We are a university gait laboratory and need a two-legged walking robot, to test balance and walking control on real hardware.
Our control researchers will use it daily, and the first one has to walk before their programme can start.

1. Human scale: hip joints about 0.9 m above the floor with the legs straight. Under 1.8 m tall in all, to hang in our hoist frame.
2. Fifteen driven axes, so that each foot can be set at any position and angle within its reach, and the trunk can turn, sway and bow.
3. From upright, the knee bends to 90 degrees, the thigh swings 60 forward and 15 back, and the trunk bows 25 forward. The knee moves at 300 degrees per second.
4. It stands on either leg, with that knee bent up to 45 degrees, for as long as a test lasts.
5. At most 90 kg, with its drives and controls on board.
6. Each foot reports how much load it carries and where. It survives landings of 1.5 times the robot's weight anywhere on the sole.
7. Worn soles are changed without disturbing the load measurement.
8. For leg tests, the pelvis is fixed to our stand, which has a 12 mm pin and six M8 screws on a 70 mm circle around it.
9. Power comes from our 190 V DC cabinet, which also gives 24 V, through one umbilical with the Ethernet link.
10. It always runs in a safety sling, hooked in at its top. Stop buttons on the robot and at the operator take all torque off within one second. It may then sink into the sling.
11. It works indoors, on a dry, flat floor.
12. We need two a year. A small machining workshop makes them. It cannot wait for moulds or casting patterns, and one technician does all the assembly.

## Design

**What the joints must hold**

I size everything at the full 90 kg. Thigh and shin are 410 mm each and the ankle is 80 mm up, which puts the hips at 900 mm.

On one leg with the knee at 45 degrees, the knee lies 410 × sin 22.5° = 157 mm off the line of weight. With about 82 kg above it, that is 82 × 9.81 × 0.157 = 126 N m, held continuously. The hip must also stop the pelvis from dropping sideways. The hips are 220 mm apart and a leg weighs about 20 kg, so 9.81 × (50 × 0.11 + 20 × 0.22) = 97 N m. I allow 105, since the free leg may also hang a little outward.

Fifteen axes divide into six for each leg and three for the waist. At the hip, roll, yaw and pitch cross in one point, which keeps the control equations simple.

**Fast joints: screws instead of gears**

The first idea for the knee is a strain-wave gear on the joint. A size 32 gear at 160 to 1 gives 137 N m, but its input limit of 4,800 rpm leaves 180 degrees per second. Even at 100 to 1 it gives only 288. The brief wants 300. At 80 to 1 it is fast enough, but with 30 % lost a 1.9 N m motor then holds only 1.9 × 80 × 0.7 = 106 N m.

So knee and hip pitch get a roller screw of 12 mm with 3 mm lead, working a 55 mm crank through two rods. At mid stroke the ratio is 2π × 55 / 3 = 115. A motor of 1.9 N m and 7,100 rpm then gives 144 N m and 370 degrees per second, if a third of the torque is lost on the way. The lossless peak thrust, 5.25 N m × 2π / 3 mm = 11 kN, just equals the screw's rating, so more peak torque would gain nothing.

The price is a ratio that falls to about two thirds at both ends of travel. There the knee holds only about 93 N m. I turn the crank 43 degrees from the thigh, so that the best leverage comes at half bend, where standing needs it.

These rods slant by up to 12 mm in 104 mm and would bend the screw. Each nut therefore sits in a slider with four rollers on a hardened steel beam. At 7.3 kN peak thrust the side force is 0.84 kN. The nearer pair of rollers, 22 mm from the rod pins with the other pair at 37, takes 0.84 × 37 / 15 = 2.1 kN, or about 1 kN each against 2.2 kN rated. The rods are 5 mm steel. Beside the 16 mm ball seat, 30 mm² remains in each, so half the thrust gives 121 MPa.

**Ankle and waist: two motors pulling together**

Separate pitch and roll motors at the ankle would load the foot with mass, and each would have to carry its axis alone. Instead, two screws stand side by side behind the shin and push or pull on the heel, 55 mm behind a universal joint and 33 mm to each side. Equal travel pitches the foot, opposite travel rolls it. Two 1 N m motors together give 152 N m in pitch and 91 N m in roll with the foot square to the shin. With the ankle bent 40 degrees the lever shrinks from 55 to 37 mm, and pitch falls to about 103 N m. Leaning onto the toe edge asks 90 × 9.81 × 0.17 = 150 N m, which can be held for long only with the shin near upright. Standing on a toe corner loads one screw to 2.4 kN, above its continuous 1.4 kN but inside its 4.2 kN peak, so that is for moments only.

The waist repeats this mechanism with 0.6 N m motors, for 91 N m in pitch. A 25 kg trunk with its centre 0.3 m up could lie level for 74 N m. The rod anchors stand 18 mm above the waist joint, so that they are nearly square to the rods at mid range.

**Slow joints: gears**

Hip roll, hip yaw and trunk yaw are slower and need short, stiff housings, so here strain-wave gears win. The roll gear with a 1.1 N m motor gives 123 N m against the 105 needed. The yaw gears are size 17, rated 31 N m. Each gear's output runs in one crossed roller bearing. The one at hip yaw is good for a tilt of 670 N m and has to pass on the 400 N m peak of hip pitch.

**Limbs from solid**

For two robots a year, every metal part we make is milled, turned, sawn or laser-cut, and three sheet parts are then bent. A thigh bolted up from plates would need its two hinge lines and two screw channels aligned at assembly. I mill it from one block of 7075: a 12 mm web, with the hip's screw in a channel behind it and the knee's in one in front. That asks for 6.5 mm corner radii in the deep cuts and channels that a cutter can enter from outside. Shin, spine, forks and gear housings are 7075 too. Foot soles and deck are laser-cut 6061, and the trunk column is stock profile, so boxes and rails can move along its slots. The universal joints' pins and the guide beams are hardened and ground bearing steel.

Knee and hip pitch turn on taper roller bearings, whose preload is set with shims. The hub enters its fork with 0.25 mm to spare on each side.

**Feet that weigh**

Three load cells join the sole to the ankle plate, two in front and one at the heel. Three supports share a load in only one way, whereas four would rock or fight each other. At a toe corner one front cell sees 1.76 times the load: 1.5 × 883 N × 1.76 = 2.3 kN against 2.5 kN. The rubber is glued to a separate 4 mm tread plate on four screws, so it comes off without touching the cells.

**Wiring and stopping**

Eight two-axis drives sit on the trunk, four facing each way. Motor cables hang in free loops past the hips, and a bar behind the pelvis holds them off. Each side's supply has a 32 A fuse. Its motors' rated output alone takes 31 A, before losses, and their peaks take more, so the controller holds their sum under the 40 A of the umbilical's poles, and its mean under 32 A.

Limit switches open ahead of rubber stops on every screw. The five gear joints have neither, so there the controller must keep the range by the angle sensors alone. One software error could swing a leg into someone beside it, so each of these joints must get fixed stops that catch it at top speed and hold against its full peak torque; where they fit has to be worked out. This need is missed: the model below has none yet, and it can't go to the workshop until it has. The stop circuit has two channels. It brakes and holds first, and after 0.5 s removes the torque. There are no holding brakes, because the sling is always there. The robot sinks slowly on its shorted motors.

**Assembly and service**

The pelvis hangs first, with the trunk yaw gear built in. Hip blocks are built on the bench and bolted to the roll gears. Thighs and shanks with feet are built there too, and joined by pins. The trunk follows as one unit, then the cables. Motor plates slide to tension the belts, and the thigh motors' pulleys have no rims, so a belt slips off.

**Check against the brief**

- Size: met. Hips at 900 mm, and the umbilical's plug, the robot's highest point, at 1,581 mm. The sling is drawn up to about 1,650 mm.
- Fifteen axes: met.
- Ranges: met, each axis taken alone. Knee 100 degrees, thigh 70 and 20, bow 30. Some combinations touch, so the controller keeps trunk turn, sway and backward lean to 20 degrees in sum, and stays out of corners such as a full bow with full sway.
- Knee speed: met, 370 degrees per second at mid stroke and more towards the ends.
- One-leg stance: met by calculation, 126 of 144 N m at the knee and 105 of 123 at the hip. Motor heating is to be tested.
- Mass: 77 kg budgeted, of which 14 kg for drives and wiring is an estimate. The gear housings are left mostly solid, so it may reach about 88 kg, which leaves little. The limit isn't shown to be kept until the drawn parts are added up, and the housings must be pocketed if the sum passes 90 kg. To be weighed.
- Foot load: met for the cells, 2.3 of 2.5 kN. Landings anywhere on the sole: missed as yet. A landing on a toe corner puts 1.5 × 2.4 = 3.6 kN on one ankle screw with the shin upright, and with the ankle fully bent it can exceed the 4.2 kN peak, so the foot then gives way. The screw's rubber stop must catch it there, and whether pad and beam stand that blow has to be worked out first. The bending of the 8 mm sole and ankle plates beside the cells has to be worked out too. Real landings are to be tested.
- Sole change: met, four screws.
- Stand: met, 12 mm bush and six M8 threads on 70 mm.
- Supply and link: met on the robot, one umbilical socket. The laboratory has still to say whether its cabinet gives two pairs of 40 A and 3 A at 24 V, and has the two contactors and the brake resistor that the design counts on.
- Sling: it hooks into two lugs at the column's top. Pelvis and legs then hang on the column by the grip of four M5 screws in its upright slots, so catching a fall is to be tested. Should that grip slip, they sink 13 mm, until the two lower slot nuts land on the deck, which two M8 screws hold to the column's end. At five times the full 90 kg, which is more than hangs there, that is 4.4 kN, against about 20 kN for the two M5 screws in shear.
- Stop: one button is on the trunk. The operator's comes in through the umbilical and has to be supplied with the cabinet. Torque goes after 0.5 s by the relay's setting, to be tested in the sling.
- Daily use: not shown. The lives of screws, gears and bearings, and the fatigue of the rods' eyes with their notch and press fit, must be calculated from the walking loads before release.
- Dry floor: met, but the mechanisms are open, so dust and water stay a weakness.
- Workshop: met, no part needs a mould or pattern. Assembly by one technician is to be tested, since the trunk weighs over 20 kg and needs a hoist.

design.py (build123d, millimetres) builds the pieces and their assembly, and ends with product, the parts list, where each made piece names the folder of its shop programs. Its other words: bodies: what moves as one, the first standing still; joins: how the copies of a body hold; joints: a tree, each at 0 in the pose drawn; loops: pins that close a linkage; couples: gears, screws, belts and cables; cables: drawn only; order: each copy with the way it comes from, and how far; show: about six seconds of the product at work; yearly: how many are made in a year; spec: the ratings, loads, sizes and flows of such a product; drives: what moves each axis; balances: it walks, flies, swims or balances. Part 1 of 5:

FILE: design.py
"""BIP, a research biped with fifteen axes: ten roller-screw drives and five strain-wave gears."""

import math
from contextlib import contextmanager

from build123d import *


# ---------------------------------------------------------------- skeleton and stance
THIGH = 410  # hip to knee
SHIN = 410  # knee to ankle
ANKLE_HEIGHT = 80
HIP_X = 110  # each hip from the middle
LUMBAR = 128  # trunk cross above the hips
HIP_HEIGHT = 800
STANCE = {"right": (-156, 80), "left": (56, -75)}
TRUNK_PITCH = -5
RANGES = {"trunk yaw": (-20, 20), "trunk roll": (-15, 15), "trunk pitch": (-10, 30), "hip roll": (-20, 20), "hip yaw": (-20, 20),
          "hip pitch": (-20, 70), "knee": (0, 100), "ankle pitch": (-30, 40), "ankle roll": (-20, 20)}  # from upright
# Each range is free with the other axes as they stand. Together, the controller keeps the trunk's turn, sway and backward lean to 20 in sum, since the deck then nears the hips

# ---------------------------------------------------------------- fasteners and fits
PITCH = {3: 0.5, 4: 0.7, 5: 0.8, 6: 1, 8: 1.25}
CLEAR = {3: 3.4, 4: 4.5, 5: 5.5, 6: 6.6, 8: 9}
CAP_HEAD = {3: 5.5, 4: 7, 5: 8.5, 6: 10, 8: 13}
CAP_SEAT = {3: 6, 4: 8, 5: 9, 6: 11, 8: 14}  # counterbores
KEY_AF = {3: 2.5, 4: 3, 5: 4, 6: 5, 8: 6}
SUNK_HEAD = 2.24  # ISO 10642, in diameters
LEAD_IN = 0.4  # chamfer of seats, spigots and pins
SLIP, PUSH = 0.02, 0.01  # play of a pilot, and of a pin pushed in by hand (g6), off the shaft
SNUG, TIGHT = 0.02, 0.03  # seats of ball bearings (N7), and of drawn cups, plain bearings and pins (R6), under size
BOND = 0.04  # play for retaining compound
CORNER = 6.5  # inside corners of deep cuts
DOWEL = 6

# ---------------------------------------------------------------- screw drive, ten alike
# Its frame lies on the screw, level with the driven joint: z toward the bearing, y toward the limb.
SCREW_D, SCREW_LEAD, SCREW_TIP = 12, 3, 60
SEAT, HIP_SEAT = 200, 208  # the screw's bearing from the joint
COLLAR_D, COLLAR_H = 16, 3
BACKING_H, BACKING_STEP = 2.5, (18, 0.5)  # steel washer between collar and bearing, behind the buffer
JOURNAL_D, STUB_D, STUB_END, STUB_KEY, FLAT = 10, 8, 45, 2, 0.5
THRUST_D, THRUST_H, LOCKNUT_H = 34, 20, 8  # angular-contact pair and its nut
NUT_D, NUT_H, NUT_FLOOR, NUT_KEYWAY = 26, 31, 6, 1.5  # roller nut, above the trunnions
RING_NUT_H, SLIDER_NUT_H, RING_PITCH, BLOCK_THREAD, SLIDER_THREAD = 7, 6, 1.5, 36, 28
AXIS_HEIGHT = 37  # screw over the limb's web
RAIL_L, TRUNK_RAIL_L, RAIL_W, RAIL_H, RAIL_WEB, RAIL_GROOVE, RAIL_RELIEF = 124, 100, 20, 18, 8.8, 12.1, 13
STOP_HEAD, STOP_PAD_T = (36, 22, 6), 6  # the beam's head (wide, high, thick) and the rubber on it, which the slider's body meets
STOP_PIN, STOP_PIN_L, STOP_PIN_SUNK, STOP_PIN_Z = 5, 20, 8, 38  # takes that blow from the beam into the limb
ROLLER_D, ROLLER_W, ROLLER_STUD, ROLLERS = 12, 7, 6, (15, 37)
SLIDER_W, SLIDER_GAP, SLIDER_FROM, SLIDER_TO, SLIDER_NOSE = 36, 23, -9, NUT_FLOOR + NUT_H + SLIDER_NUT_H, 18
SLIDER_STEP = (AXIS_HEIGHT - STOP_HEAD[1] - 0.5, 8)  # its underside is cut back over the beam's head: from y, up to z
THIGH_STEP, THIGH_ROLLERS = 16, (22, ROLLERS[1])  # a thigh's sliders are cut back further, for their longer stroke
SLIDERS = {**dict.fromkeys(("knee", "hip"), ("Thigh slider", THIGH_STEP, THIGH_ROLLERS)), **dict.fromkeys(("ankle", "trunk"), ("Slider", SLIDER_STEP[1], ROLLERS))}
# Where a slider meets the stop pad and the buffer
STROKES = {"knee": (55.5, 148.5), "hip": (58, 148.5), "ankle": (59, 141), "trunk": (80.5, 137.5)}
BUFFERS = {kind: (HIP_SEAT if kind == "hip" else SEAT) - BACKING_H - SLIDER_TO - high for kind, (_, high) in STROKES.items()}
SWITCH, SWITCH_X, SWITCH_SET, SWITCH_EYE = (10, 6.5, 17), 24, 2, 8  # it is set in a slot, and senses the slider's flank with its outer end
BRAKING = {"knee": 4, "hip": 6, "ankle": 6, "trunk": 6}  # a switch opens beyond its joint's range, and so far ahead of the rubber; the knee's slider is slow at both ends
GUIDES = {kind: (low + SLIDERS[kind][1] - STOP_PAD_T, low + BRAKING[kind] + SLIDERS[kind][1] + SWITCH_EYE, high - BRAKING[kind] + SLIDER_TO - SWITCH_EYE)
          for kind, (low, high) in STROKES.items()}  # the face of the beam's head, and the two switches
ROD, ROD_T, ROD_W, ROD_EYE = 104, 5, 9, 22
BALL_BORE, BALL_D, BALL_W, BALL_SEAT = 8, 13, 8, 16  # GE 8 spherical plain bearing
ROD_X = (SLIDER_W + BALL_W) / 2
TRUNNION_DEPTH, TRUNNION_HEAD, TRUNNION_THREAD = 10, (12, 3), 8
CRANK, CRANK_EYE, CRANK_BOSS, CRANK_W = 55, 10, 17, 27
KNEE_CRANK, HIP_CRANK = 43, 66  # angle to the thigh when upright
BLOCK_FROM, BLOCK_TO, BLOCK_NOSE, BLOCK_LIP = -3, THRUST_H + RING_NUT_H, 22, 29  # bearing blocks, from the bearing
BLOCK_MID = (BLOCK_FROM + BLOCK_TO) / 2
BLOCK_DOWEL_X, BLOCK_DOWEL_Z = 20, 6
SIDE_DOWEL_Y, SIDE_DOWEL_Z, SIDE_DOWEL_L = 24, 4, 20  # they take a thigh screw's thrust into the channel's walls
LEAD_WAY = (8, 3.2)  # groove for a sensor's lead

# ---------------------------------------------------------------- motors and belts
# side, length, flange, spigot, bolt circle, screw, shaft, shaft length, key, terminal box (high, wide, long), grams
MOTORS = {"LX320": (80, 120, 8, 70, 90, 5, 14, 32, 5, (22, 44, 48), 2800), "LX310": (71, 110, 8, 60, 75, 5, 11, 25, 4, (22, 28, 44), 1900),
          "LX220": (60, 92, 6, 40, 63, 4, 9, 25, 3, (22, 34, 44), 1400), "LX210": (60, 80, 6, 40, 63, 4, 9, 25, 3, (20, 34, 32), 1100)}
MOTOR_TORQUE = {"LX320": (1.9, 5.25, 7100), "LX310": (1.1, 3.2, 5000), "LX220": (1.0, 3.0, 7100), "LX210": (0.6, 1.8, 5000)}  # rated, peak, rpm
SPIGOT_H, GLAND_D, GLAND_H, GLAND_Y = 2.5, 14, 13, 8.5
SHAFT_SHOULDER, SHAFT_TAP = 3, (4, 10)  # from the flange, and the thread in a shaft's end
SEAM, END_CAP, LID = 0.8, 22, 4  # parting lines of a motor's rear cap and of its terminal box
BELT_PITCH, BELT_W, PULLEY_H, PULLEY_RIM, PULLEY_HUB = 5, 10, 15, 1.5, 7
THIGH_TEETH, YAW_TEETH = 36, 26
PULLEY_FROM = THRUST_H + LOCKNUT_H + PULLEY_HUB  # above the collar
PULLEY_GAP = 8  # motor face to pulley
COUPLING_D, COUPLING_H, COUPLING_SET = 20, 26, 8.5

# ---------------------------------------------------------------- thigh, about the hip
THIGH_W, FORK_W, FORK_GAP, CHANNEL_W, WEB, WALL_TOP, BOSS_R = 86, 77, 52, 62, 12, 42, 28
SCREW_Y = WEB / 2 + AXIS_HEIGHT
FRONT_WALL, BACK_WALL, WALL_RUN = -179, -236, 70  # where the two channels begin, and how far their walls keep their full height
WAIST_TOP, FORK_NECK, WEB_END, CHEEK = -60, 30, 48, (38, 29)
SIDE_SCREWS = (14, 34)  # into the blocks, from the web's middle
HINGE_BEARING = (17, 40, 13.25, 11, 12)  # taper roller 30203: bore, outside, and widths of all, cup and cone
HINGE_LIP, HINGE_SHIM = 34, (24, 3)  # bore behind a cup, and the pack of shims that sets the preload
CUP_SEAT = FORK_W / 2 - HINGE_BEARING[3]
HINGE_END = CUP_SEAT + HINGE_BEARING[2]
HUB_R, HUB_W, HUB_BOSS, HUB_END = 25, 50, 24, HINGE_END - HINGE_BEARING[4] - HINGE_SHIM[1]  # the hub enters its fork with 0.25 to spare on each side
MOUTH = (1, 2)  # a fork's lead-in: wide, long
PIN_HEAD, PIN_FLATS, PIN_NUT = (22, 3), 19, 5
MOTOR_X, MOTOR_Y, MOTOR_PLATE_T, FRAME_W, FRAME_T, FRAME_FOOT = 85, 46.5, 7, 84, 12, (5, 29)
WINDOW, FRAME_SCREWS = (44, 46), (-32, 32)  # a driver reaches these past the terminal box
BELT_SLOT, BELT_SET = 6, 2  # a motor plate slides to tighten its belt
KNEE_MOTOR_Z = -THIGH + SEAT + PULLEY_FROM + PULLEY_H + PULLEY_GAP
HIP_MOTOR_Z = -HIP_SEAT - PULLEY_FROM + PULLEY_GAP
FRAME_H = KNEE_MOTOR_Z - MOTOR_PLATE_T - HIP_MOTOR_Z
FRAME_Z = HIP_MOTOR_Z + FRAME_H / 2
SIDE_SCREW_Z = FRAME_Z + THIGH - SEAT  # above the collar
THIGH_HUB_Z, WEB_HOLE_Z = -314, -276

# ---------------------------------------------------------------- shin and spine, about their cross
TWIN_X, TWIN_Y = 33, 28  # the two screws
BEAM_W, BEAM_T, BEAM_END, SHANK_W, SHOULDER = 87, 16, 44, 50, (198, 222)
BEAM_BACK = TWIN_Y - AXIS_HEIGHT
BEAM_FRONT = BEAM_BACK - BEAM_T
EAR_R, EAR_GAP, RIB_W, RIB_H, RIB_FROM, RIB_TO = 16, 62, 8, 7, 58, 120
SHIN_POCKET = (26, 3, 36, 90)  # on each side of the rib: wide, deep, from, to
SHELF_W, SHELF_FOOT, SHELF_NOSE, SHELF_SCREWS, SHELF_GRIP = 124, 108, 33, (4.5, 19.5), 10
SPACER_H, SPACER_PILOT, SPACER_WINDOW, SPACER_WINDOW_Z = 45, (46, 2), 26, 19.5
SPINE_TOP, SPINE_SCREWS = 233, (66, 186)
CROSS_W, CROSS_PLAY, PITCH_PIN, ROLL_PIN, WASHER_T = 26, 0.1, 16, 10, 1
PIN_SET_X, PIN_FLAT_W = 18, 8  # two set screws on flats keep the pitch pin, and its potentiometer, free of play
PITCH_NEEDLE, ROLL_NEEDLE = (22, 12, 2, 22), (14, 10, 1.5, 18)  # HK 1612 and HK 1010: outside, width, needle, count
LUG_R, LUG_ROOT, HEEL_ROOT = 13, -21, -13  # below its root a pair of lugs is solid
LUG_FROM = CROSS_W / 2 + WASHER_T
LUG_TO = LUG_FROM + ROLL_NEEDLE[1]
HEEL, BAR_T, BAR_PIN, BAR_BUSH, HEEL_R, HEEL_GAP, HEEL_SPAN = 55, 16, 8, 10, 9, 16.2, 30  # rod anchors
BAR_W, BAR_BUSH_L = 14, 12  # a rocker bar runs between two thrust washers, which take the slanted rods' push along its pin
POT_D, POT_H, POT_FOOT, POT_ARM, POT_SHAFT, POT_SEAT, POT_TILT = 24, 9, 5.5, 25.5, 4, 13, 20
HIP_POT, KNEE_POT = -35, 120  # where their arms point
HUB_BOX, HUB_PORT_X, SENSOR_PLUG = (36, 22, 14), (-12, -4, 4, 12), (7, 6, 6)  # junction box of a link's sensors
CLIP, CLIP_TUNNEL, CLIP_LIFT = 19, 5, 4  # white cable clips
SHIN_CLIP, MOTOR_CLIP, THIGH_CLIP = (33, 105), (40, 338), (-8, -270)  # on the inner side of a leg

# ---------------------------------------------------------------- foot, about the ankle
TOE, FOOT_L, TOE_W, HEEL_W, ARCH = -170, 290, 174, 144, (-25, 5)
PAD_T, TREAD_T, SOLE_T, CELL_D, CELL_H, ANKLE_PLATE_T = 4, 4, 8, 30, 16, 8
SOLE_Z = -ANKLE_HEIGHT + PAD_T + TREAD_T
ANKLE_PLATE_Z = SOLE_Z + SOLE_T + CELL_H
ANKLE_PLATE = (-70, 102, 140, 120)  # front, back, and their widths
CELLS = [(-50, -50), (50, -50), (0, 84)]
TREAD_SCREWS = [(-76, -122), (76, -122), (-58, 110), (58, 110)]
TILT_BOX, TILT_AT, TILT_SCREW = (36, 28, 18), (48, -94), 12  # inclinometer
FOOT_HUB_Y = -56

# ---------------------------------------------------------------- strain-wave gears
# Their frame lies on the output side of the crossed roller bearing, z toward the motor.
SPLINE_PILOT, MOTOR_PILOT, SPLINE_SCREWS, OUTPUT_SCREWS = 2, 1.5, 8, 8
YAW = dict(size=17, ratio=100, rpm=7300, spline=60, width=6.5, circle=54, screw=3, teeth=43.18, cup=21.4, boss=27.2, bore=11, boss_circle=19, count=6, cup_screw=5, hub=18.8, proud=4.6, shaft=9, key=3,
           bearing=(50, 80, 13), neck=58, shoulder=(58, 3.5), room=47, ring=70, out_circle=38, out_screw=5, torque=(31, 70))  # the high-torque series; its bearing takes a tilt of 670 N m
ROLL = dict(size=32, ratio=160, rpm=4800, spline=110, width=14, circle=100, screw=5, teeth=81.28, cup=23.8, boss=52, bore=26, boss_circle=40, count=8, cup_screw=8, hub=31.4, proud=8.5, shaft=11, key=4,
            bearing=(70, 100, 13), neck=78, shoulder=(78, 6), room=90, ring=90, out_circle=56, out_screw=6, torque=(137, 372))  # standing on one leg asks about 105 N m
for gear in (YAW, ROLL):
    gear["cup_z"] = gear["bearing"][2] + gear["shoulder"][1]
    gear["spline_z"] = gear["cup_z"] + gear["cup"]
    gear["housing"] = gear["spline_z"] + SPLINE_PILOT
    gear["cover_z"] = gear["spline_z"] + gear["width"] - MOTOR_PILOT
GENERATOR_SET = (3, 5, YAW["width"] + YAW["proud"] / 2)  # set screw of a hip's yaw generator: size, length, height above the spline's seat
MOTOR_FACE, END_WASHER = 25.5, (4.3, 15, 1.2)  # a motor in line: its flange above the spline's seat, and the washer that clamps the generator on its shaft
SPIGOT_RING, SLEEVE_D, SLEEVE_KEYWAY = (44, 3), 15, 4  # the trunk's generator passes the adapter's bore, and this ring centres the motor in it
OUT_SPIGOT, RETAINER_T, RETAINER_LAND = 2, 7, 0.3  # a retainer bears on the outer ring with its land, and stays off the housing
YAW_W, YAW_CORNER, YAW_BAND, YAW_SCREW_CIRCLE, YAW_SCREW_SPREAD = 74, 10, (88, 22, 22), 90, 14  # the band round the bearing: wide, high, corner
HIP_YAW_Z, YOKE_NECK, YAW_MOTOR_Y, YAW_BACK, YAW_WINDOW = 45, 36, 75, 119, (62, 44, 107)  # the motor's window: wide, from, to
YAW_COVER_D, YAW_COVER_T, YAW_BOSS = 64, 10, (30, 18)
YAW_PLATE_Z, YAW_PLATE_T, YAW_BELT_SET = YAW["cover_z"] + 4, 8, 1.5  # the yaw motor's plate slides to tighten the belt
YAW_POST, YAW_LEDGE = (28, 36, 14), 4  # it lies on two posts (x, y, side) and on a ledge behind the motor
YAW_PLATE_SCREWS = [(x, YAW_POST[1]) for x in (-YAW_POST[0], YAW_POST[0])]
INPUT_BEARING, KEY = (8, 16, 5), (10, 3, 1.8)  # 688; DIN 6885 key: length, side, depth in the shaft
INPUT_Z = YAW["spline_z"] + YAW["width"] + YAW["proud"] + 0.5
YAW_PULLEY_Z = YAW["cover_z"] + YAW_BOSS[1] + 0.5
CARRIER_W, CARRIER_T, CARRIER_NECK = 80, 16, 8
CARRIER_SCREWS, CARRIER_DOWELS = ([(x, z) for x in (-26, 26) for z in heights] for heights in ((8, 32), (20,)))
ROLL_Y = YAW_BACK + CARRIER_T + CARRIER_NECK
ROLL_R, ROLL_SCREW_CIRCLE, ROLL_ADAPTER = 60, 110, (114, 84, 3.5)  # the adapter, and the relief over the generator
TRUNK_YAW_Z, NOSE_W, NOSE_BEAM, TRUNK_ADAPTER = 91, 78, 60, (62, 8)
NOSE_WAIST, NOSE_TAPER = 48, 35  # where it narrows to its beam, clear of a hip rolled outward, and the angle
NOSE_SCREWS, NOSE_DOWEL_X, NOSE_GRIP = [(x, z) for x in (-21, 21) for z in (9, 29)], 7, 24
FORK_BASE, FORK_W_LUMBAR = (-29, LUG_ROOT), 48  # about the trunk cross
HEEL_RISE, HEEL_SLAB = 18, (-14.5, -8)  # the trunk's rod anchors stand square to the rods at mid range, and their slab clears the hips' belts
LOBE_AF, LOBE_Z, PELVIS_T, UPSTAND_T = 102, -72, 16, 35
STAND_BUSH = (47, 3, 24, 12)  # flange, its thickness, body, bore
STAND_CIRCLE, STAND_SCREWS = 70, 6  # M8 from behind
CABLE_BAR, CABLE_BAR_Z, CABLE_BAR_SCREW_X = (570, 10, 20), 73, 8

# ---------------------------------------------------------------- trunk, about its cross
DECK_W, DECK_FRONT, DECK_BACK, DECK_Z, DECK_T, DECK_RIM = 478, -150, 126, 36, 8, 22
DECK_SCREWS = (-135, -50, 60)
SIDE_FOOT, SIDE_TOP, SIDE_RAKE, SIDE_HOLES = 7, 258, (-55, 95), [(45, 85, 30), (75, 145, 24), (94, 195, 16)]
SIDE_ROW = [(DECK_BACK - 7, z) for z in range(60, 201, 20)]  # holes for cable ties
TIE_T, LOW_TIE, TOP_TIE = 10, (11, 33), (216, 250)
COLUMN_W, COLUMN_T, COLUMN_TOP, COLUMN_SLOT_X = 90, 45, 524, 22.5  # stock profile 45 x 90 light, slot 8
COLUMN_Y = BEAM_FRONT - COLUMN_T / 2
SLOT, SLOT_WALL, SLOT_FLOOR, CORE_D, CORE_BORE = (8.2, 2.2, 16.4, 9), 3, 8, 13, 6.8  # mouth, lip, room, depth; the cores take M8
FRONT_BEAM, FRONT_BEAM_SCREWS = 30, (-200, 0, 200)  # stock profile 30 x 30, slot 8
LIFTING_LUG, LIFTING_BOLT_Z = (25, 4, 32), 504  # wide, thick, from its bolt to the sling's hole
DIN_W, DIN_H, DIN_HAT, DIN_T, DIN_SLOT, DIN_PITCH = 35, 7.5, 27, 1, (15, 5.2), 25  # EN 60715
FRONT_RAIL, TOP_RAIL, REAR_RAIL, TOP_RAIL_Z, FRONT_RAIL_SCREW = 340, 315, 215, 432, 150
TERMINAL, TERMINAL_GROUPS, STOP_TERMINALS, BRIDGE_PIN = (8, 38, 44), (-140, 58), 104, (3, 8)
DRIVE, DRIVE_Z, DRIVE_TAB, DRIVE_COVER = (63, 80, 134), 281, (14, 3, 73), (34, 13)
FRONT_DRIVES, REAR_DRIVES = (80, 144.5), (97, 161)
DRIVE_PLATE, DRIVE_PLATE_SCREWS = (386, 4, 164), (250, 340)
RESOLVER_PLUGS, MOTOR_PLUGS, BUS_PLUGS = [(-23, 20), (-6.5, 20)], [(-14, -44), (14, -44)], [(-14, -69), (14, -69)]
BOX_W, BOX_H, BOX_Z, SHEET, BEND = 188, 100, 441, 1.5, 1.5
VENT_D, VENT_PITCH, VENTS = 6.5, 12.5, (13, 7)
BOX_POSTS, POSTS, RAIL_FOOT_X, RAIL_FOOT_T = [(x, z) for x in (-84, 84) for z in (-38, 38)], (10, 50), 60, 6
BOARD = (178, 86, 1.6)
BOX_D = 2 * SHEET + sum(POSTS) + BOARD[2]
INLET, INLET_D = (52, 22), 25  # umbilical socket on the box
BRACKET_W, BRACKET_T, BRACKET_H, BRACKET_SCREW, BRACKET_R = 66, 4, 26, 18, 21  # it takes the umbilical's pull into the column
GROMMETS, GROMMET_Z, GROMMET_D = (-72, -22, 22, 72), 24, 20  # in its bottom
BOARD_PLUGS = {"drives": -70, "right leg": -50, "pelvis": -36, "left leg": -22, "trunk": -8, "controller": 19, "relay": 53, "stop": 75}  # along its lower edge
BOARD_PLUG_Y, BOARD_INLET = -2, (14, 33)
CONTROLLER, CONTROLLER_X, CONTROLLER_Z = (150, 54, 96), -12, 440  # on a rail behind the column
CONTROLLER_PLUG, NETWORK_PLUG, CONTROLLER_PORTS = (15, 34, 20), (14, 13, 16), (64, -20, 22)  # their sockets: across, and up the case
SAFETY_RELAY, SAFETY_RELAY_X = (22.5, 107, 99), 76
FUSE, FUSE_X = (17.5, 58, 78), 96.5  # a holder for a 10 x 38 fuse at each end of that rail
FUSE_NOSE, FUSE_ENTRY = (45, 20), 20  # its front to DIN 43880, and where its wires enter over the rail
STOP_X, STOP_D, STOP_SEAT, STOP_KEY = 212, 22.3, (31, 5), (3.2, 24.1)  # emergency stop, in a hole to IEC 60947-5-1 with 5 of panel

UP = (Align.CENTER, Align.CENTER, Align.MIN)
DOWN = (Align.CENTER, Align.CENTER, Align.MAX)
X, Y, Z = Vector(1, 0, 0), Vector(0, 1, 0), Vector(0, 0, 1)
SIDES = (-1, 1)


# ================================================================ features
def outline(*corners, mode=Mode.ADD):
    """A polygon in the open sketch; a corner (u, v, r) is rounded."""
    face = Face(Wire.make_polygon([c[:2] for c in corners]))
    for u, v, r in (c for c in corners if len(c) > 2):
        face = face.fillet_2d(r, [face.vertices().sort_by_distance((u, v, 0))[0]])
    add(face if face.normal_at().Z > 0 else -face, mode=mode)


def both_sides(*corners):
    """The corners of a right half, followed by their mirror images."""
    return [*corners, *((-c[0], *c[1:]) for c in reversed(corners))]


def blend(sketch, radius, *spots):
    fillet([sketch.vertices().sort_by_distance((*spot, 0))[0] for spot in spots], radius)


def polar(r, angle, u=0, v=0):
    return u + r * math.cos(math.radians(angle)), v + r * math.sin(math.radians(angle))


def tangent(point, centre, r, side):
    """Where a line from the point touches the circle."""
    du, dv = point[0] - centre[0], point[1] - centre[1]
    return polar(r, math.degrees(math.atan2(dv, du) + side * math.acos(r / math.hypot(du, dv))), *centre)


def arm(sketch, centre, angle):
    """The web from a hub, which is in the sketch already, to its crank eye."""
    r = HUB_R - 4
    eye, spread = polar(CRANK, angle, *centre), math.degrees(math.acos((r - CRANK_EYE) / CRANK))
    outline(polar(r, angle - spread, *centre), polar(CRANK_EYE, angle - spread, *eye), polar(CRANK_EYE, angle + spread, *eye), polar(r, angle + spread, *centre))
    with Locations(eye):
        Circle(CRANK_EYE)
    blend(sketch, CORNER, *[polar(HUB_R, angle + s * 48, *centre) for s in SIDES])


def circle_of(d, count, start=0):
    return [polar(d / 2, start + 360 * k / count) for k in range(count)]


def level(points, z):
    return [(x, y, z) for x, y in points]


def block(x, y, z, mode=Mode.ADD):
    """A box between two values on each axis; one value is a width about the middle."""
    spans = [sorted(v) if isinstance(v, tuple) else (-v / 2, v / 2) for v in (x, y, z)]
    with Locations(tuple((a + b) / 2 for a, b in spans)):
        Box(*(b - a for a, b in spans), mode=mode)


def boss(points, out, d, height, lead=0):
    with Locations(*[Plane(p, z_dir=out).location for p in points]):
        Cylinder(d / 2, height - lead, align=UP)
        if lead:
            with Locations((0, 0, height)):
                Cone(d / 2, d / 2 - lead, lead, align=DOWN)


def drill(points, out, d, depth, lead=0):
    """Holes at points on a face that looks toward out."""
    with Locations(*[Plane(p, z_dir=out).location for p in points]):
        Cylinder(d / 2, depth, align=DOWN, mode=Mode.SUBTRACT)
        if lead:
            Cone(d / 2, d / 2 + lead, lead, align=DOWN, mode=Mode.SUBTRACT)


def seat(points, out, d, depth):
    drill(points, out, d, depth, LEAD_IN)


def counterbore(points, out, size, depth, sunk):
    drill(points, out, CLEAR[size], depth)
    drill(points, out, CAP_SEAT[size], sunk)


def countersink(points, out, size, depth):
    drill(points, out, CLEAR[size], depth, (SUNK_HEAD * size - CLEAR[size]) / 2)


def turned(*profile):
    """A body of revolution about z, from (diameter, z) corners."""
    revolve(Face(Wire.make_polygon([(d / 2, 0, z) for d, z in profile])), Axis.Z)


def hex_socket(point, out, af, depth):
    extrude(Plane(point, z_dir=out) * Face(Wire.make_polygon(circle_of(af / math.cos(math.pi / 6), 6))), -depth, mode=Mode.SUBTRACT)


def rail_length(kind):
    return TRUNK_RAIL_L if kind == "trunk" else RAIL_L


def rail_screws(length):
    return 18, length / 2, length - 12


def motor_bolts(kind):
    return circle_of(MOTORS[kind][4], 4, 45)


def spline_bolts(gear):
    return circle_of(gear["circle"], SPLINE_SCREWS, 180 / SPLINE_SCREWS)


def output_bolts(gear):
    return circle_of(gear["out_circle"], OUTPUT_SCREWS)


def cup_bolts(gear):
    return circle_of(gear["boss_circle"], gear["count"], 180 / gear["count"])


YAW_BOLTS = [bolt for s in SIDES for bolt in circle_of(YAW_SCREW_CIRCLE, 4, 45 + s * YAW_SCREW_SPREAD)]
ROLL_BOLTS = circle_of(ROLL_SCREW_CIRCLE, 8, 22.5)
KNEE_EYE = polar(CRANK, 90 + KNEE_CRANK, 0, SHIN)
HIP_EYE = polar(CRANK, HIP_CRANK - 90)
EAR_POT = polar(POT_ARM, 90 + POT_TILT)


# ================================================================ screw drive
def guide_beam(length, stock=0):
    """The straight beam that a slider's four rollers run in. Its foot lies on y = 0, its head below z = 0; stock is left on the tracks for grinding."""
    (wide, high, t), track, relief = STOP_HEAD, RAIL_GROOVE / 2 - stock, RAIL_RELIEF / 2 + 0.5
    with BuildPart() as beam:
        block(RAIL_W, (-RAIL_H, 0), (0, length))
        block(wide, (-high, 0), (-t, 0))
        for s in SIDES:
            block((s * RAIL_WEB / 2, s * RAIL_W), (-RAIL_H / 2 - track, -RAIL_H / 2 + track), (relief, length), Mode.SUBTRACT)
            drill([(s * RAIL_W / 2, -RAIL_H / 2, relief)], s * X, RAIL_RELIEF, (RAIL_W - RAIL_WEB) / 2)  # the wheel runs out here
        countersink([(0, -RAIL_H, z) for z in rail_screws(length)], -Y, 4, RAIL_H)
        seat([(0, -RAIL_H, STOP_PIN_Z)], -Y, STOP_PIN, RAIL_H)
    return beam.part


def make_guide_beam():
    return guide_beam(RAIL_L)


def make_trunk_guide_beam():
    return guide_beam(TRUNK_RAIL_L)


def make_stop_pad():
    """Lies on a beam's head, under the slider's roof and cheeks and clear of its rollers."""
    wide, high, _ = STOP_HEAD
    with BuildPart() as pad:
        with BuildSketch():
            outline(*both_sides((wide / 2, -high, 1), (wide / 2, -1, 1), (SLIDER_GAP / 2, -1, 1), (SLIDER_GAP / 2, -RAIL_H - 0.2, 1)))
        extrude(amount=STOP_PAD_T)
    return pad.part


def make_buffer_washer():
    """Its step touches the bearing's inner ring alone."""
    step, high = BACKING_STEP
    with BuildPart() as washer:
        turned((JOURNAL_D + 0.05, -BACKING_H), (NUT_D, -BACKING_H), (NUT_D, -high), (step, -high), (step, 0), (JOURNAL_D + 0.05, 0))
    return washer.part


def make_trunnion_pin():
    """Pressed into a slider or a rocker bar, whose face is z = 0, until its head holds the rod's ball."""
    (head, high), d = TRUNNION_HEAD, BALL_BORE
    with BuildPart() as pin:
        turned((0, -TRUNNION_DEPTH), (d - 2 * LEAD_IN, -TRUNNION_DEPTH), (d, LEAD_IN - TRUNNION_DEPTH), (d, BALL_W), (head, BALL_W), (head, BALL_W + high - LEAD_IN),
               (head - 2 * LEAD_IN, BALL_W + high), (0, BALL_W + high))
    return pin.part


def slider_body(step, rollers):
    """Holds the roller nut and straddles the guide beam. The rods' trunnions lie on z = 0."""
    roof = AXIS_HEIGHT - RAIL_H - 1
    with BuildPart() as slider:
        with BuildSketch(Plane.XY.offset(SLIDER_FROM)):
            outline(*both_sides((SLIDER_W / 2, -SLIDER_NOSE, 10), (SLIDER_W / 2, AXIS_HEIGHT - 2)))
        extrude(amount=SLIDER_TO - SLIDER_FROM)
        block(SLIDER_GAP, (roof, AXIS_HEIGHT), (SLIDER_FROM, SLIDER_TO), Mode.SUBTRACT)
        block(SLIDER_W, (SLIDER_STEP[0], AXIS_HEIGHT), (SLIDER_FROM, step), Mode.SUBTRACT)
        top = [(0, 0, SLIDER_TO)]
        drill(top, Z, SCREW_D + 1.5, SLIDER_TO - SLIDER_FROM)
        drill(top, Z, NUT_D, SLIDER_TO - NUT_FLOOR)
        drill(top, Z, SLIDER_THREAD, SLIDER_NUT_H + 1)
        drill([(0, -SLIDER_NOSE, NUT_FLOOR + NUT_H / 2)], -Y, 4, SLIDER_NOSE)  # a set screw keys the nut
        for s in SIDES:
            seat([(s * SLIDER_W / 2, 0, 0)], s * X, BALL_BORE - TIGHT, SLIDER_W / 2)
            drill([(s * SLIDER_W / 2, AXIS_HEIGHT - RAIL_H / 2, z) for z in rollers], s * X, 6, SLIDER_W / 2)
    return slider.part


def make_slider():
    return slider_body(SLIDER_STEP[1], ROLLERS)


def make_thigh_slider():
    return slider_body(THIGH_STEP, THIGH_ROLLERS)


def ring_nut(thread, bore, high):
    with BuildPart() as nut:
        turned((bore, 0), (thread - 1.4, 0), (thread, 0.7), (thread, high - 0.7), (thread - 1.4, high), (bore, high))
        drill(level(circle_of((thread + bore) / 2 - 0.6, 2), high), Z, 2, 3)  # for a pin spanner
    return nut.part


def make_bearing_ring_nut():
    return ring_nut(BLOCK_THREAD, 26, RING_NUT_H)


def make_slider_ring_nut():
    return ring_nut(SLIDER_THREAD, 18, SLIDER_NUT_H)


def make_rod():
    """A flat rod with two eyes, hanging from the origin."""
    with BuildPart() as rod:
        with BuildSketch(Plane.YZ) as side:
            with Locations((0, 0), (0, -ROD)):
                Circle(ROD_EYE / 2)
            with Locations((0, -ROD / 2)):
                Rectangle(ROD_W, ROD)
            blend(side, 10, *[(s * ROD_W / 2, z) for s in SIDES for z in (-ROD_EYE / 2, ROD_EYE / 2 - ROD)])
        extrude(amount=ROD_T / 2, both=True)
        seat([(ROD_T / 2, 0, 0), (ROD_T / 2, 0, -ROD)], X, BALL_SEAT - TIGHT, ROD_T)
    return rod.part


def thrust_seat(x):
    top = [(x, 0, BLOCK_TO)]
    drill(top, Z, BLOCK_LIP, BLOCK_TO - BLOCK_FROM)
    drill(top, Z, THRUST_D, BLOCK_TO)
    drill(top, Z, BLOCK_THREAD, 10)


def make_screw_block():
    """Carries a thigh screw's bearing between the channel's walls."""
    half = CHANNEL_W / 2 - 0.02
    with BuildPart() as part:
        with BuildSketch(Plane.XY.offset(BLOCK_FROM)):
            outline(*both_sides((half, -BLOCK_NOSE, 6), (half, AXIS_HEIGHT)))
        extrude(amount=BLOCK_TO - BLOCK_FROM)
        thrust_seat(0)
        block(LEAD_WAY[0], (AXIS_HEIGHT - LEAD_WAY[1], AXIS_HEIGHT), (BLOCK_FROM, BLOCK_TO), Mode.SUBTRACT)
        seat([(s * BLOCK_DOWEL_X, AXIS_HEIGHT, BLOCK_DOWEL_Z) for s in SIDES], Y, DOWEL, 10)
        for s in SIDES:
            drill([(s * half, SCREW_Y - y, SIDE_SCREW_Z) for y in SIDE_SCREWS], s * X, 6, 13)
            seat([(s * half, SCREW_Y - SIDE_DOWEL_Y, SIDE_DOWEL_Z)], s * X, DOWEL, 10)
    return part.part


def make_motor_shelf():
    """Carries both screws' bearings and both motors of an ankle or of the trunk."""
    with BuildPart() as shelf:
        with BuildSketch(Plane.XY.offset(BLOCK_FROM)):
            outline(*both_sides((SHELF_W / 2, -SHELF_NOSE, 8), (SHELF_W / 2, AXIS_HEIGHT - 8), (BEAM_W / 2, AXIS_HEIGHT)))
        extrude(amount=BLOCK_TO - BLOCK_FROM)
        with BuildSketch(Plane.XZ):
            outline(*both_sides((SHELF_FOOT / 2, BLOCK_FROM), (SHELF_W / 2, BLOCK_TO - 10), (SHELF_W / 2, BLOCK_TO)))
        extrude(amount=AXIS_HEIGHT, both=True, mode=Mode.INTERSECT)
        for s in SIDES:
            thrust_seat(s * TWIN_X)
            drill([(s * TWIN_X, 0, BLOCK_TO)], Z, *SPACER_PILOT)
            counterbore([(s * TWIN_X + x, y, BLOCK_FROM) for x, y in motor_bolts("LX220")], -Z, 4, BLOCK_TO - BLOCK_FROM, BLOCK_TO - BLOCK_FROM - SHELF_GRIP)
            for x, y in motor_bolts("LX220"):
                if s * x > 0:
                    block((s * TWIN_X + x, s * SHELF_W), (y - CAP_SEAT[4] / 2, y + CAP_SEAT[4] / 2), (BLOCK_FROM, BLOCK_TO - SHELF_GRIP), Mode.SUBTRACT)
        drill([(0, -SHELF_NOSE, z) for z in SHELF_SCREWS], -Y, CLEAR[8], SHELF_NOSE + AXIS_HEIGHT)
        drill([(TWIN_X, -SHELF_NOSE, BLOCK_MID - 2)], -Y, 4, 8.5)
        seat([(s * BLOCK_DOWEL_X, AXIS_HEIGHT, BLOCK_DOWEL_Z) for s in SIDES], Y, DOWEL, 10)
    return shelf.part


def make_motor_spacer():
    """The bright housing round a coupling."""
    side, spigot = MOTORS["LX220"][0], MOTORS["LX220"][3]
    with BuildPart() as spacer:
        with BuildSketch():
            RectangleRounded(side, side, 5)
        extrude(amount=SPACER_H)
        boss([(0, 0, 0)], -Z, SPACER_PILOT[0] - SLIP, SPACER_PILOT[1] - 0.2, LEAD_IN)
        seat([(0, 0, SPACER_H)], Z, spigot, SPACER_H + SPACER_PILOT[1])
        drill(level(motor_bolts("LX220"), SPACER_H), Z, 4, 12)
        drill(level(motor_bolts("LX220"), 0), -Z, 4, 13)
        drill([(0, -side / 2, SPACER_WINDOW_Z)], -Y, SPACER_WINDOW, side / 2)  # reaches the coupling's screws
    return spacer.part


def make_rocker_bar():
    """Joins the two rods of one slider, and rocks on the heel so that both pull alike."""
    with BuildPart() as bar:
        with BuildSketch(Plane.YZ):
            RectangleRounded(BAR_W, BAR_T, 3)
        extrude(amount=SLIDER_W / 2, both=True)
        seat([(0, BAR_W / 2, 0)], Y, BAR_BUSH, BAR_W)
        for s in SIDES:
            seat([(s * SLIDER_W / 2, 0, 0)], s * X, BALL_BORE - TIGHT, TRUNNION_DEPTH + 1)
    return bar.part


def beam_holes(kind, frame, switch_side):
    """The holes of a guide beam, its pin and its two limit switches."""
    out, (start, *switches) = -frame.y_dir, GUIDES[kind]
    drill([frame.from_local_coords((0, AXIS_HEIGHT, start + z)) for z in rail_screws(rail_length(kind))], out, 4, 9.5)
    seat([frame.from_local_coords((0, AXIS_HEIGHT, start + STOP_PIN_Z))], out, STOP_PIN, STOP_PIN_SUNK + 0.5)
    drill([frame.from_local_coords((switch_side * SWITCH_X, AXIS_HEIGHT, z)) for z in switches], out, 3, 8)


KNEE_DRIVE = Pos(0, -SCREW_Y, -THIGH)
HIP_DRIVE = Pos(0, SCREW_Y, 0) * Rot(180, 0, 0)
TWIN = Pos(0, TWIN_Y, 0) * Rot(0, 0, 180)


# ================================================================ leg
def fork_mouth(gap, r):
    """The last corners of a fork's gap, which widens at the tips of its round cheeks."""
    return (gap / 2, MOUTH[1] - r), (gap / 2 + 2 * MOUTH[0], -MOUTH[1] - r)


def make_thigh():
    """A web with a channel open to the back above, and one open to the front below."""
    hip, knee = (0, 0), (0, -THIGH)
    front, back = (-WALL_TOP, FRONT_WALL - WALL_RUN), (WALL_TOP, BACK_WALL + WALL_RUN)
    fork = [(CHANNEL_W / 2, CHEEK[0], CORNER), (FORK_GAP / 2, CHEEK[1]), *fork_mouth(FORK_GAP, BOSS_R)]
    with BuildPart() as thigh:
        with BuildSketch(Plane.YZ) as side:
            outline((-WEB / 2, 0), (-WEB / 2, FRONT_WALL, CORNER), (-WALL_TOP, FRONT_WALL, 4), (*front, 100), tangent(front, knee, BOSS_R, 1), (WEB / 2, -THIGH),
                    (WEB / 2, BACK_WALL, CORNER), (WALL_TOP, BACK_WALL, 4), (*back, 100), tangent(back, hip, BOSS_R, 1))
            with Locations(hip, knee):
                Circle(BOSS_R)
            blend(side, 20, (-WEB / 2, -BOSS_R), (WEB / 2, BOSS_R - THIGH))
        extrude(amount=THIGH_W / 2, both=True)
        with BuildSketch(Plane.XZ):
            outline(*both_sides((FORK_W / 2, 2 * BOSS_R), (FORK_W / 2, -FORK_NECK, 30), (THIGH_W / 2, WAIST_TOP, 30), (THIGH_W / 2, BACK_WALL, 30),
                                (FORK_W / 2, FORK_NECK - THIGH, 30), (FORK_W / 2, -THIGH - 2 * BOSS_R)))
        extrude(amount=2 * WALL_TOP, both=True, mode=Mode.INTERSECT)
        for kind, drive, collar in (("knee", KNEE_DRIVE, SEAT), ("hip", HIP_DRIVE, HIP_SEAT)):
            frame = Plane(drive)
            web = Plane(frame.from_local_coords((0, AXIS_HEIGHT, 0)), x_dir=X, z_dir=-frame.y_dir)
            with BuildSketch(web):
                outline(*both_sides((CHANNEL_W / 2, collar + 2 * BLOCK_TO), *fork))
            extrude(amount=WALL_TOP, mode=Mode.SUBTRACT)
            with BuildSketch(web):
                outline(*both_sides((CHANNEL_W / 2, WEB_END, CORNER), *fork))
            extrude(amount=-WALL_TOP, mode=Mode.SUBTRACT)
            beam_holes(kind, frame, 1)
            seat([frame.from_local_coords((s * BLOCK_DOWEL_X, AXIS_HEIGHT, collar + BLOCK_DOWEL_Z)) for s in SIDES], -frame.y_dir, DOWEL, 8)
            for s in SIDES:
                counterbore([frame.from_local_coords((s * THIGH_W / 2, SCREW_Y - y, collar + SIDE_SCREW_Z)) for y in SIDE_SCREWS], s * X, 6, (THIGH_W - CHANNEL_W) / 2, 6)
                seat([frame.from_local_coords((s * THIGH_W / 2, SCREW_Y - SIDE_DOWEL_Y, collar + SIDE_DOWEL_Z))], s * X, DOWEL - TIGHT, (THIGH_W - CHANNEL_W) / 2)
        for s in SIDES:
            cheeks = [(s * FORK_W / 2, *hip), (s * FORK_W / 2, *knee)]
            drill(cheeks, s * X, HINGE_LIP, FORK_W / 2)
            seat(cheeks, s * X, HINGE_BEARING[1] - SNUG, HINGE_BEARING[3])
            drill([(s * FORK_W / 2, *polar(POT_ARM, HIP_POT)), (s * FORK_W / 2, *polar(POT_ARM, KNEE_POT, *knee))], s * X, 3, 7)
        drill([(0, WEB / 2, THIGH_HUB_Z)], Y, 4, 8.5)
        drill([(SWITCH_X, WEB / 2, WEB_HOLE_Z)], Y, 14, WEB)  # for the knee switches' lead
    return thigh.part


def make_motor_frame():
    """Stands on the thigh's outer side between its two motors; turned over, it fits the other leg."""
    with BuildPart() as frame:
        block(FRAME_W, FRAME_T, FRAME_H)
        block((-FRAME_W / 2, FRAME_FOOT[0] - FRAME_W / 2), (-WALL_TOP, 0), FRAME_FOOT[1])
        with BuildSketch(Plane.XZ):
            RectangleRounded(*WINDOW, 8)
        extrude(amount=FRAME_T, both=True, mode=Mode.SUBTRACT)
        drill([(-FRAME_W / 2, -y, 0) for y in SIDE_SCREWS], -X, CLEAR[6], FRAME_FOOT[0])
        for s in SIDES:
            drill([(x, 0, s * FRAME_H / 2) for x in FRAME_SCREWS], s * Z, 5, 11)
    return frame.part


def make_motor_plate():
    side, spigot = MOTORS["LX320"][0], MOTORS["LX320"][3]
    with BuildPart() as plate:
        with BuildSketch():
            outline(*both_sides((side / 2, -side / 2, 8), (side / 2, MOTOR_Y + FRAME_T / 2)))
            with Locations(*[(x, MOTOR_Y) for x in FRAME_SCREWS]):
                SlotCenterToCenter(2 * BELT_SET, BELT_SLOT, mode=Mode.SUBTRACT)
        extrude(amount=MOTOR_PLATE_T)
        seat([(0, 0, MOTOR_PLATE_T)], Z, spigot, MOTOR_PLATE_T)
        drill(level(motor_bolts("LX320"), MOTOR_PLATE_T), Z, 5, MOTOR_PLATE_T)
    return plate.part


def make_hinge_pin():
    """Hip and knee pin; its locknut clamps both cones, through their shims, to the hub."""
    d, (head, high), end = HINGE_BEARING[0] - PUSH, PIN_HEAD, HINGE_END
    with BuildPart() as pin:
        turned((0, -end - PIN_NUT - 1), (d - 1.4, -end - PIN_NUT - 1), (d, -end - PIN_NUT - 0.3), (d, end), (head, end), (head, end + high - LEAD_IN), (head - 2 * LEAD_IN, end + high), (0, end + high))
        drill([(0, 0, end + high)], Z, POT_SHAFT, POT_SEAT)
        for s in SIDES:
            block(head, (s * PIN_FLATS / 2, s * head), (end, end + high), Mode.SUBTRACT)
    return pin.part


def crank_hub(centre, eye):
    """The bosses and bores of a hub that hangs in a thigh's fork. The rods' shoulder screws stand in reamed seats."""
    boss([(-SLIDER_W / 2, *eye)], X, CRANK_BOSS, SLIDER_W)
    for s in SIDES:
        boss([(0, *centre)], s * X, HUB_BOSS, HUB_END, LEAD_IN)
        seat([(s * HUB_END, *centre)], s * X, HINGE_BEARING[0], HUB_END)
        seat([(s * SLIDER_W / 2, *eye)], s * X, BALL_BORE, BALL_W + 0.2)
    drill([(SLIDER_W / 2, *eye)], X, 6, SLIDER_W)


def ear_side(top):
    """The side of a beam that ends in a fork round its cross."""
    front, back = (BEAM_FRONT, BEAM_END + 6), (BEAM_BACK, BEAM_END)
    outline((BEAM_FRONT, top), (*front, 30), tangent(front, (0, 0), EAR_R, 1), tangent(back, (0, 0), EAR_R, -1), (*back, CORNER), (BEAM_BACK, top))
    Circle(EAR_R)


def fork_gap():
    outline(*both_sides((EAR_GAP / 2, BEAM_END, CORNER), *fork_mouth(EAR_GAP, EAR_R)))


def twin_holes(kind):
    """What a shin and the spine share: the fork's bores, and the holes for beams, switches and shelf."""
    for s in SIDES:
        beam_holes(kind, Plane(TWIN * Pos(s * TWIN_X, 0, 0)), -s)
        seat([(s * BEAM_W / 2, 0, 0)], s * X, PITCH_NEEDLE[0] - TIGHT, BEAM_W / 2)
        drill([(s * BEAM_W / 2, *EAR_POT)], s * X, 3, 8)
    drill([(0, BEAM_BACK, SEAT + z) for z in SHELF_SCREWS], Y, 8, 13.8)
    seat([(s * BLOCK_DOWEL_X, BEAM_BACK, SEAT + BLOCK_DOWEL_Z) for s in SIDES], Y, DOWEL, 8)


def make_shin():
    """A flat-fronted beam from the ankle fork to the knee's hub and crank."""
    with BuildPart() as shin:
        with BuildSketch(Plane.YZ) as side:
            ear_side(SHIN)
            with Locations((0, SHIN)):
                Circle(HUB_R)
            blend(side, 12, (BEAM_BACK, SHIN - HUB_R))
        extrude(amount=BEAM_W / 2, both=True)
        with BuildSketch(Plane.XZ):
            outline(*both_sides((BEAM_W / 2, -2 * EAR_R), (BEAM_W / 2, SHOULDER[0], 10), (SHANK_W / 2, SHOULDER[1], 20), (SHANK_W / 2, SHIN + 2 * HUB_R)))
        extrude(amount=2 * HUB_R, both=True, mode=Mode.INTERSECT)
        with BuildSketch(Plane.XZ):
            fork_gap()
        extrude(amount=2 * HUB_R, both=True, mode=Mode.SUBTRACT)
        with BuildSketch(Plane.YZ) as crank:
            with Locations((0, SHIN)):
                Circle(HUB_R)
            arm(crank, (0, SHIN), 90 + KNEE_CRANK)
        extrude(amount=CRANK_W / 2, both=True)
        with BuildSketch(Plane.XZ.offset(-BEAM_FRONT)):
            with Locations((0, (RIB_FROM + RIB_TO) / 2)):
                SlotOverall(RIB_TO - RIB_FROM, RIB_W, rotation=90)
        extrude(amount=RIB_H)
        wide, deep, low, high = SHIN_POCKET
        with BuildSketch(Plane.XZ.offset(-BEAM_FRONT)):
            with Locations(*[(s * (RIB_W + wide) / 2, (low + high) / 2) for s in SIDES]):
                RectangleRounded(wide, high - low, CORNER)
        extrude(amount=-deep, mode=Mode.SUBTRACT)
        crank_hub((0, SHIN), KNEE_EYE)
        twin_holes("ankle")
    return shin.part


def make_cross_block():
    """The middle of a pin-and-block universal joint."""
    length, side = EAR_GAP - 2 * WASHER_T - CROSS_PLAY, CROSS_W - CROSS_PLAY
    with BuildPart() as cross:
        with BuildSketch(Plane.YZ):
            RectangleRounded(side, side, 4)
        extrude(amount=length / 2, both=True)
        seat([(length / 2, 0, 0)], X, PITCH_PIN, length)
        seat([(0, -side / 2, 0)], -Y, ROLL_PIN - TIGHT, CROSS_W)
        drill([(s * PIN_SET_X, -CROSS_W / 2, 0) for s in SIDES], -Y, 4, CROSS_W / 2)
    return cross.part


def cross_pin(d, length):
    turned((0, -length / 2), (d - 2 * LEAD_IN, -length / 2), (d, LEAD_IN - length / 2), (d, length / 2 - LEAD_IN), (d - 2 * LEAD_IN, length / 2), (0, length / 2))
    drill([(0, 0, length / 2)], Z, POT_SHAFT, POT_SEAT)


def make_pitch_pin():
    with BuildPart() as pin:
        cross_pin(PITCH_PIN - SLIP, BEAM_W)
        drill([(0, PITCH_PIN / 2, 0)], Y, ROLL_PIN + 0.2, PITCH_PIN)  # the roll pin passes here
        for s in SIDES:
            block(PITCH_PIN, (PITCH_PIN / 2 - FLAT, PITCH_PIN), (s * PIN_SET_X - PIN_FLAT_W / 2, s * PIN_SET_X + PIN_FLAT_W / 2), Mode.SUBTRACT)
    return pin.part


def make_roll_pin():
    with BuildPart() as pin:
        cross_pin(ROLL_PIN, 2 * LUG_TO)  # h5 for the needles; it is pressed into the block
    return pin.part


def post(r, foot):
    """A round-topped post about the origin, standing at foot."""
    return Plane.XZ * (Face(Wire.make_polygon([(-r, foot), (r, foot), (r, 0), (-r, 0)])) + Face(Wire.make_circle(r)))

def fork_lugs(foot, heel_foot, rise=0):
    """The roll lugs and rod anchors that stand on an ankle plate or on the lumbar fork; the anchors lie higher by rise."""
    for s in SIDES:
        extrude(Pos(0, s * LUG_FROM, 0) * post(LUG_R, foot), LUG_TO - LUG_FROM, dir=s * Y)
        for t in SIDES:
            extrude(Pos(t * TWIN_X, HEEL + s * HEEL_GAP / 2, rise) * post(HEEL_R, heel_foot - rise), (HEEL_SPAN - HEEL_GAP) / 2, dir=s * Y)
        block((s * TWIN_X - HEEL_R, s * TWIN_X + HEEL_R), (HEEL - HEEL_GAP / 2, HEEL + HEEL_GAP / 2), (heel_foot, HEEL_ROOT + rise))
    if foot < LUG_ROOT:
        block(2 * LUG_R, 2 * LUG_FROM, (foot, LUG_ROOT))
    lead_in = Face(Wire.make_polygon(both_sides((LUG_FROM, LUG_R - MOUTH[0]), (LUG_FROM + 2 * MOUTH[0], LUG_R + MOUTH[0]))))
    extrude(Plane.YZ * lead_in, LUG_R, both=True, mode=Mode.SUBTRACT)
    seat([(0, -LUG_TO, 0)], -Y, ROLL_NEEDLE[0] - TIGHT, 2 * LUG_TO)
    seat([(s * TWIN_X, HEEL + HEEL_SPAN / 2, rise) for s in SIDES], Y, BAR_PIN - TIGHT, HEEL_SPAN)
    drill([(0, -LUG_TO, -POT_ARM)], -Y, 3, 7)


def make_ankle_plate():
    front, back, wide, narrow = ANKLE_PLATE
    top = ANKLE_PLATE_Z + ANKLE_PLATE_T
    with BuildPart() as plate:
        with BuildSketch(Plane.XY.offset(ANKLE_PLATE_Z)):
            outline(*both_sides((wide / 2, front, 14), (narrow / 2, back, 20)))
        extrude(amount=ANKLE_PLATE_T)
        fork_lugs(top, top)
        drill(level(CELLS, top), Z, CLEAR[6], ANKLE_PLATE_T)
        drill([(0, FOOT_HUB_Y, top)], Z, 4, ANKLE_PLATE_T)
    return plate.part


def footprint():
    outline(*both_sides((TOE_W / 2, TOE, 18), (TOE_W / 2, ARCH[0], 20), (HEEL_W / 2, ARCH[1], 20), (HEEL_W / 2, TOE + FOOT_L, 12)))


def make_sole_plate():
    with BuildPart() as sole:
        with BuildSketch():
            footprint()
        extrude(amount=SOLE_T)
        countersink(level(CELLS, 0), -Z, 6, SOLE_T)
        drill(level(TREAD_SCREWS, SOLE_T), Z, CLEAR[4], SOLE_T)
        drill([(s * TILT_AT[0] + t * TILT_SCREW, TILT_AT[1], SOLE_T) for s in SIDES for t in SIDES], Z, 4, SOLE_T)
    return sole.part


def make_tread_plate():
    """Carries the rubber, and comes off with it when that is worn."""
    with BuildPart() as tread:
        with BuildSketch():
            footprint()
        extrude(amount=TREAD_T)
        drill(level(TREAD_SCREWS, TREAD_T), Z, 4, TREAD_T)
    return tread.part


def make_sole_pad():
    with BuildPart() as pad:
        with BuildSketch():
            footprint()
        extrude(amount=PAD_T)
    return pad.part


# ================================================================ gears, hips and pelvis
def gear_bores(gear, frame, bolts):
    """Seats and threads of a gear in its housing. The bore between the two seats is the datum of both."""
    out, (_, bearing, width) = frame.z_dir, gear["bearing"]
    low, top = [frame.origin], [frame.from_local_coords((0, 0, gear["housing"]))]
    drill(low, -out, gear["room"], gear["housing"])
    drill(low, -out, gear["ring"], gear["cup_z"] + 0.5)
    seat(low, -out, bearing, width)
    seat(top, out, gear["spline"], SPLINE_PILOT)
    drill([frame.from_local_coords(p) for p in level(bolts, 0)], -out, 4, 13)
    drill([frame.from_local_coords(p) for p in level(spline_bolts(gear), gear["spline_z"])], out, gear["screw"], 13)


def output_neck(gear, frame, length):
    """The neck and spigot by which a link hangs on a gear's output."""
    boss([frame.origin], -frame.z_dir, gear["neck"], length)
    boss([frame.origin], frame.z_dir, gear["bearing"][0] - SLIP, OUT_SPIGOT, LEAD_IN)
    drill([frame.from_local_coords(p) for p in level(output_bolts(gear), OUT_SPIGOT)], frame.z_dir, gear["out_screw"], 2.8 * gear["out_screw"])


def output_flange(gear):
    """Clamps the inner ring against the link, and carries the flexspline."""
    d, width, shoulder, top, pilot = gear["bearing"][0] - SLIP, gear["bearing"][2], gear["shoulder"][0], gear["cup_z"], gear["bore"] - SLIP
    with BuildPart() as flange:
        turned((0, OUT_SPIGOT + 0.1), (d - 2 * LEAD_IN, OUT_SPIGOT + 0.1), (d, OUT_SPIGOT + 0.1 + LEAD_IN), (d, width), (shoulder, width), (shoulder, top), (pilot, top),
               (pilot, top + 2.5 - LEAD_IN), (pilot - 2 * LEAD_IN, top + 2.5), (0, top + 2.5))
        counterbore(level(output_bolts(gear), top), Z, gear["out_screw"], top, gear["out_screw"])
        drill(level(cup_bolts(gear), top), Z, gear["cup_screw"], top)
    return flange.part


def make_yaw_output_flange():
    return output_flange(YAW)


def make_roll_output_flange():
    return output_flange(ROLL)


def retainer_holes(gear, bolts):
    """The land, bore and countersinks of a plate that clamps a bearing's outer ring; z = 0 lies on the ring."""
    boss([(0, 0, 0)], Z, gear["bearing"][1] - 0.4, RETAINER_LAND)
    seat([(0, 0, RETAINER_T)], Z, gear["ring"], RETAINER_T)
    countersink(level(bolts, RETAINER_T), Z, 4, RETAINER_T)


def make_yaw_retainer():
    wide, _, corner = YAW_BAND
    with BuildPart() as plate:
        with BuildSketch(Plane.XY.offset(RETAINER_LAND)):
            RectangleRounded(wide, wide, corner)
        extrude(amount=RETAINER_T - RETAINER_LAND)
        retainer_holes(YAW, YAW_BOLTS)
    return plate.part


def make_roll_retainer():
    with BuildPart() as ring:
        boss([(0, 0, RETAINER_LAND)], Z, 2 * ROLL_R, RETAINER_T - RETAINER_LAND)
        retainer_holes(ROLL, ROLL_BOLTS)
    return ring.part


def adapter_height(gear):
    return gear["spline_z"] + MOTOR_FACE - gear["cover_z"]
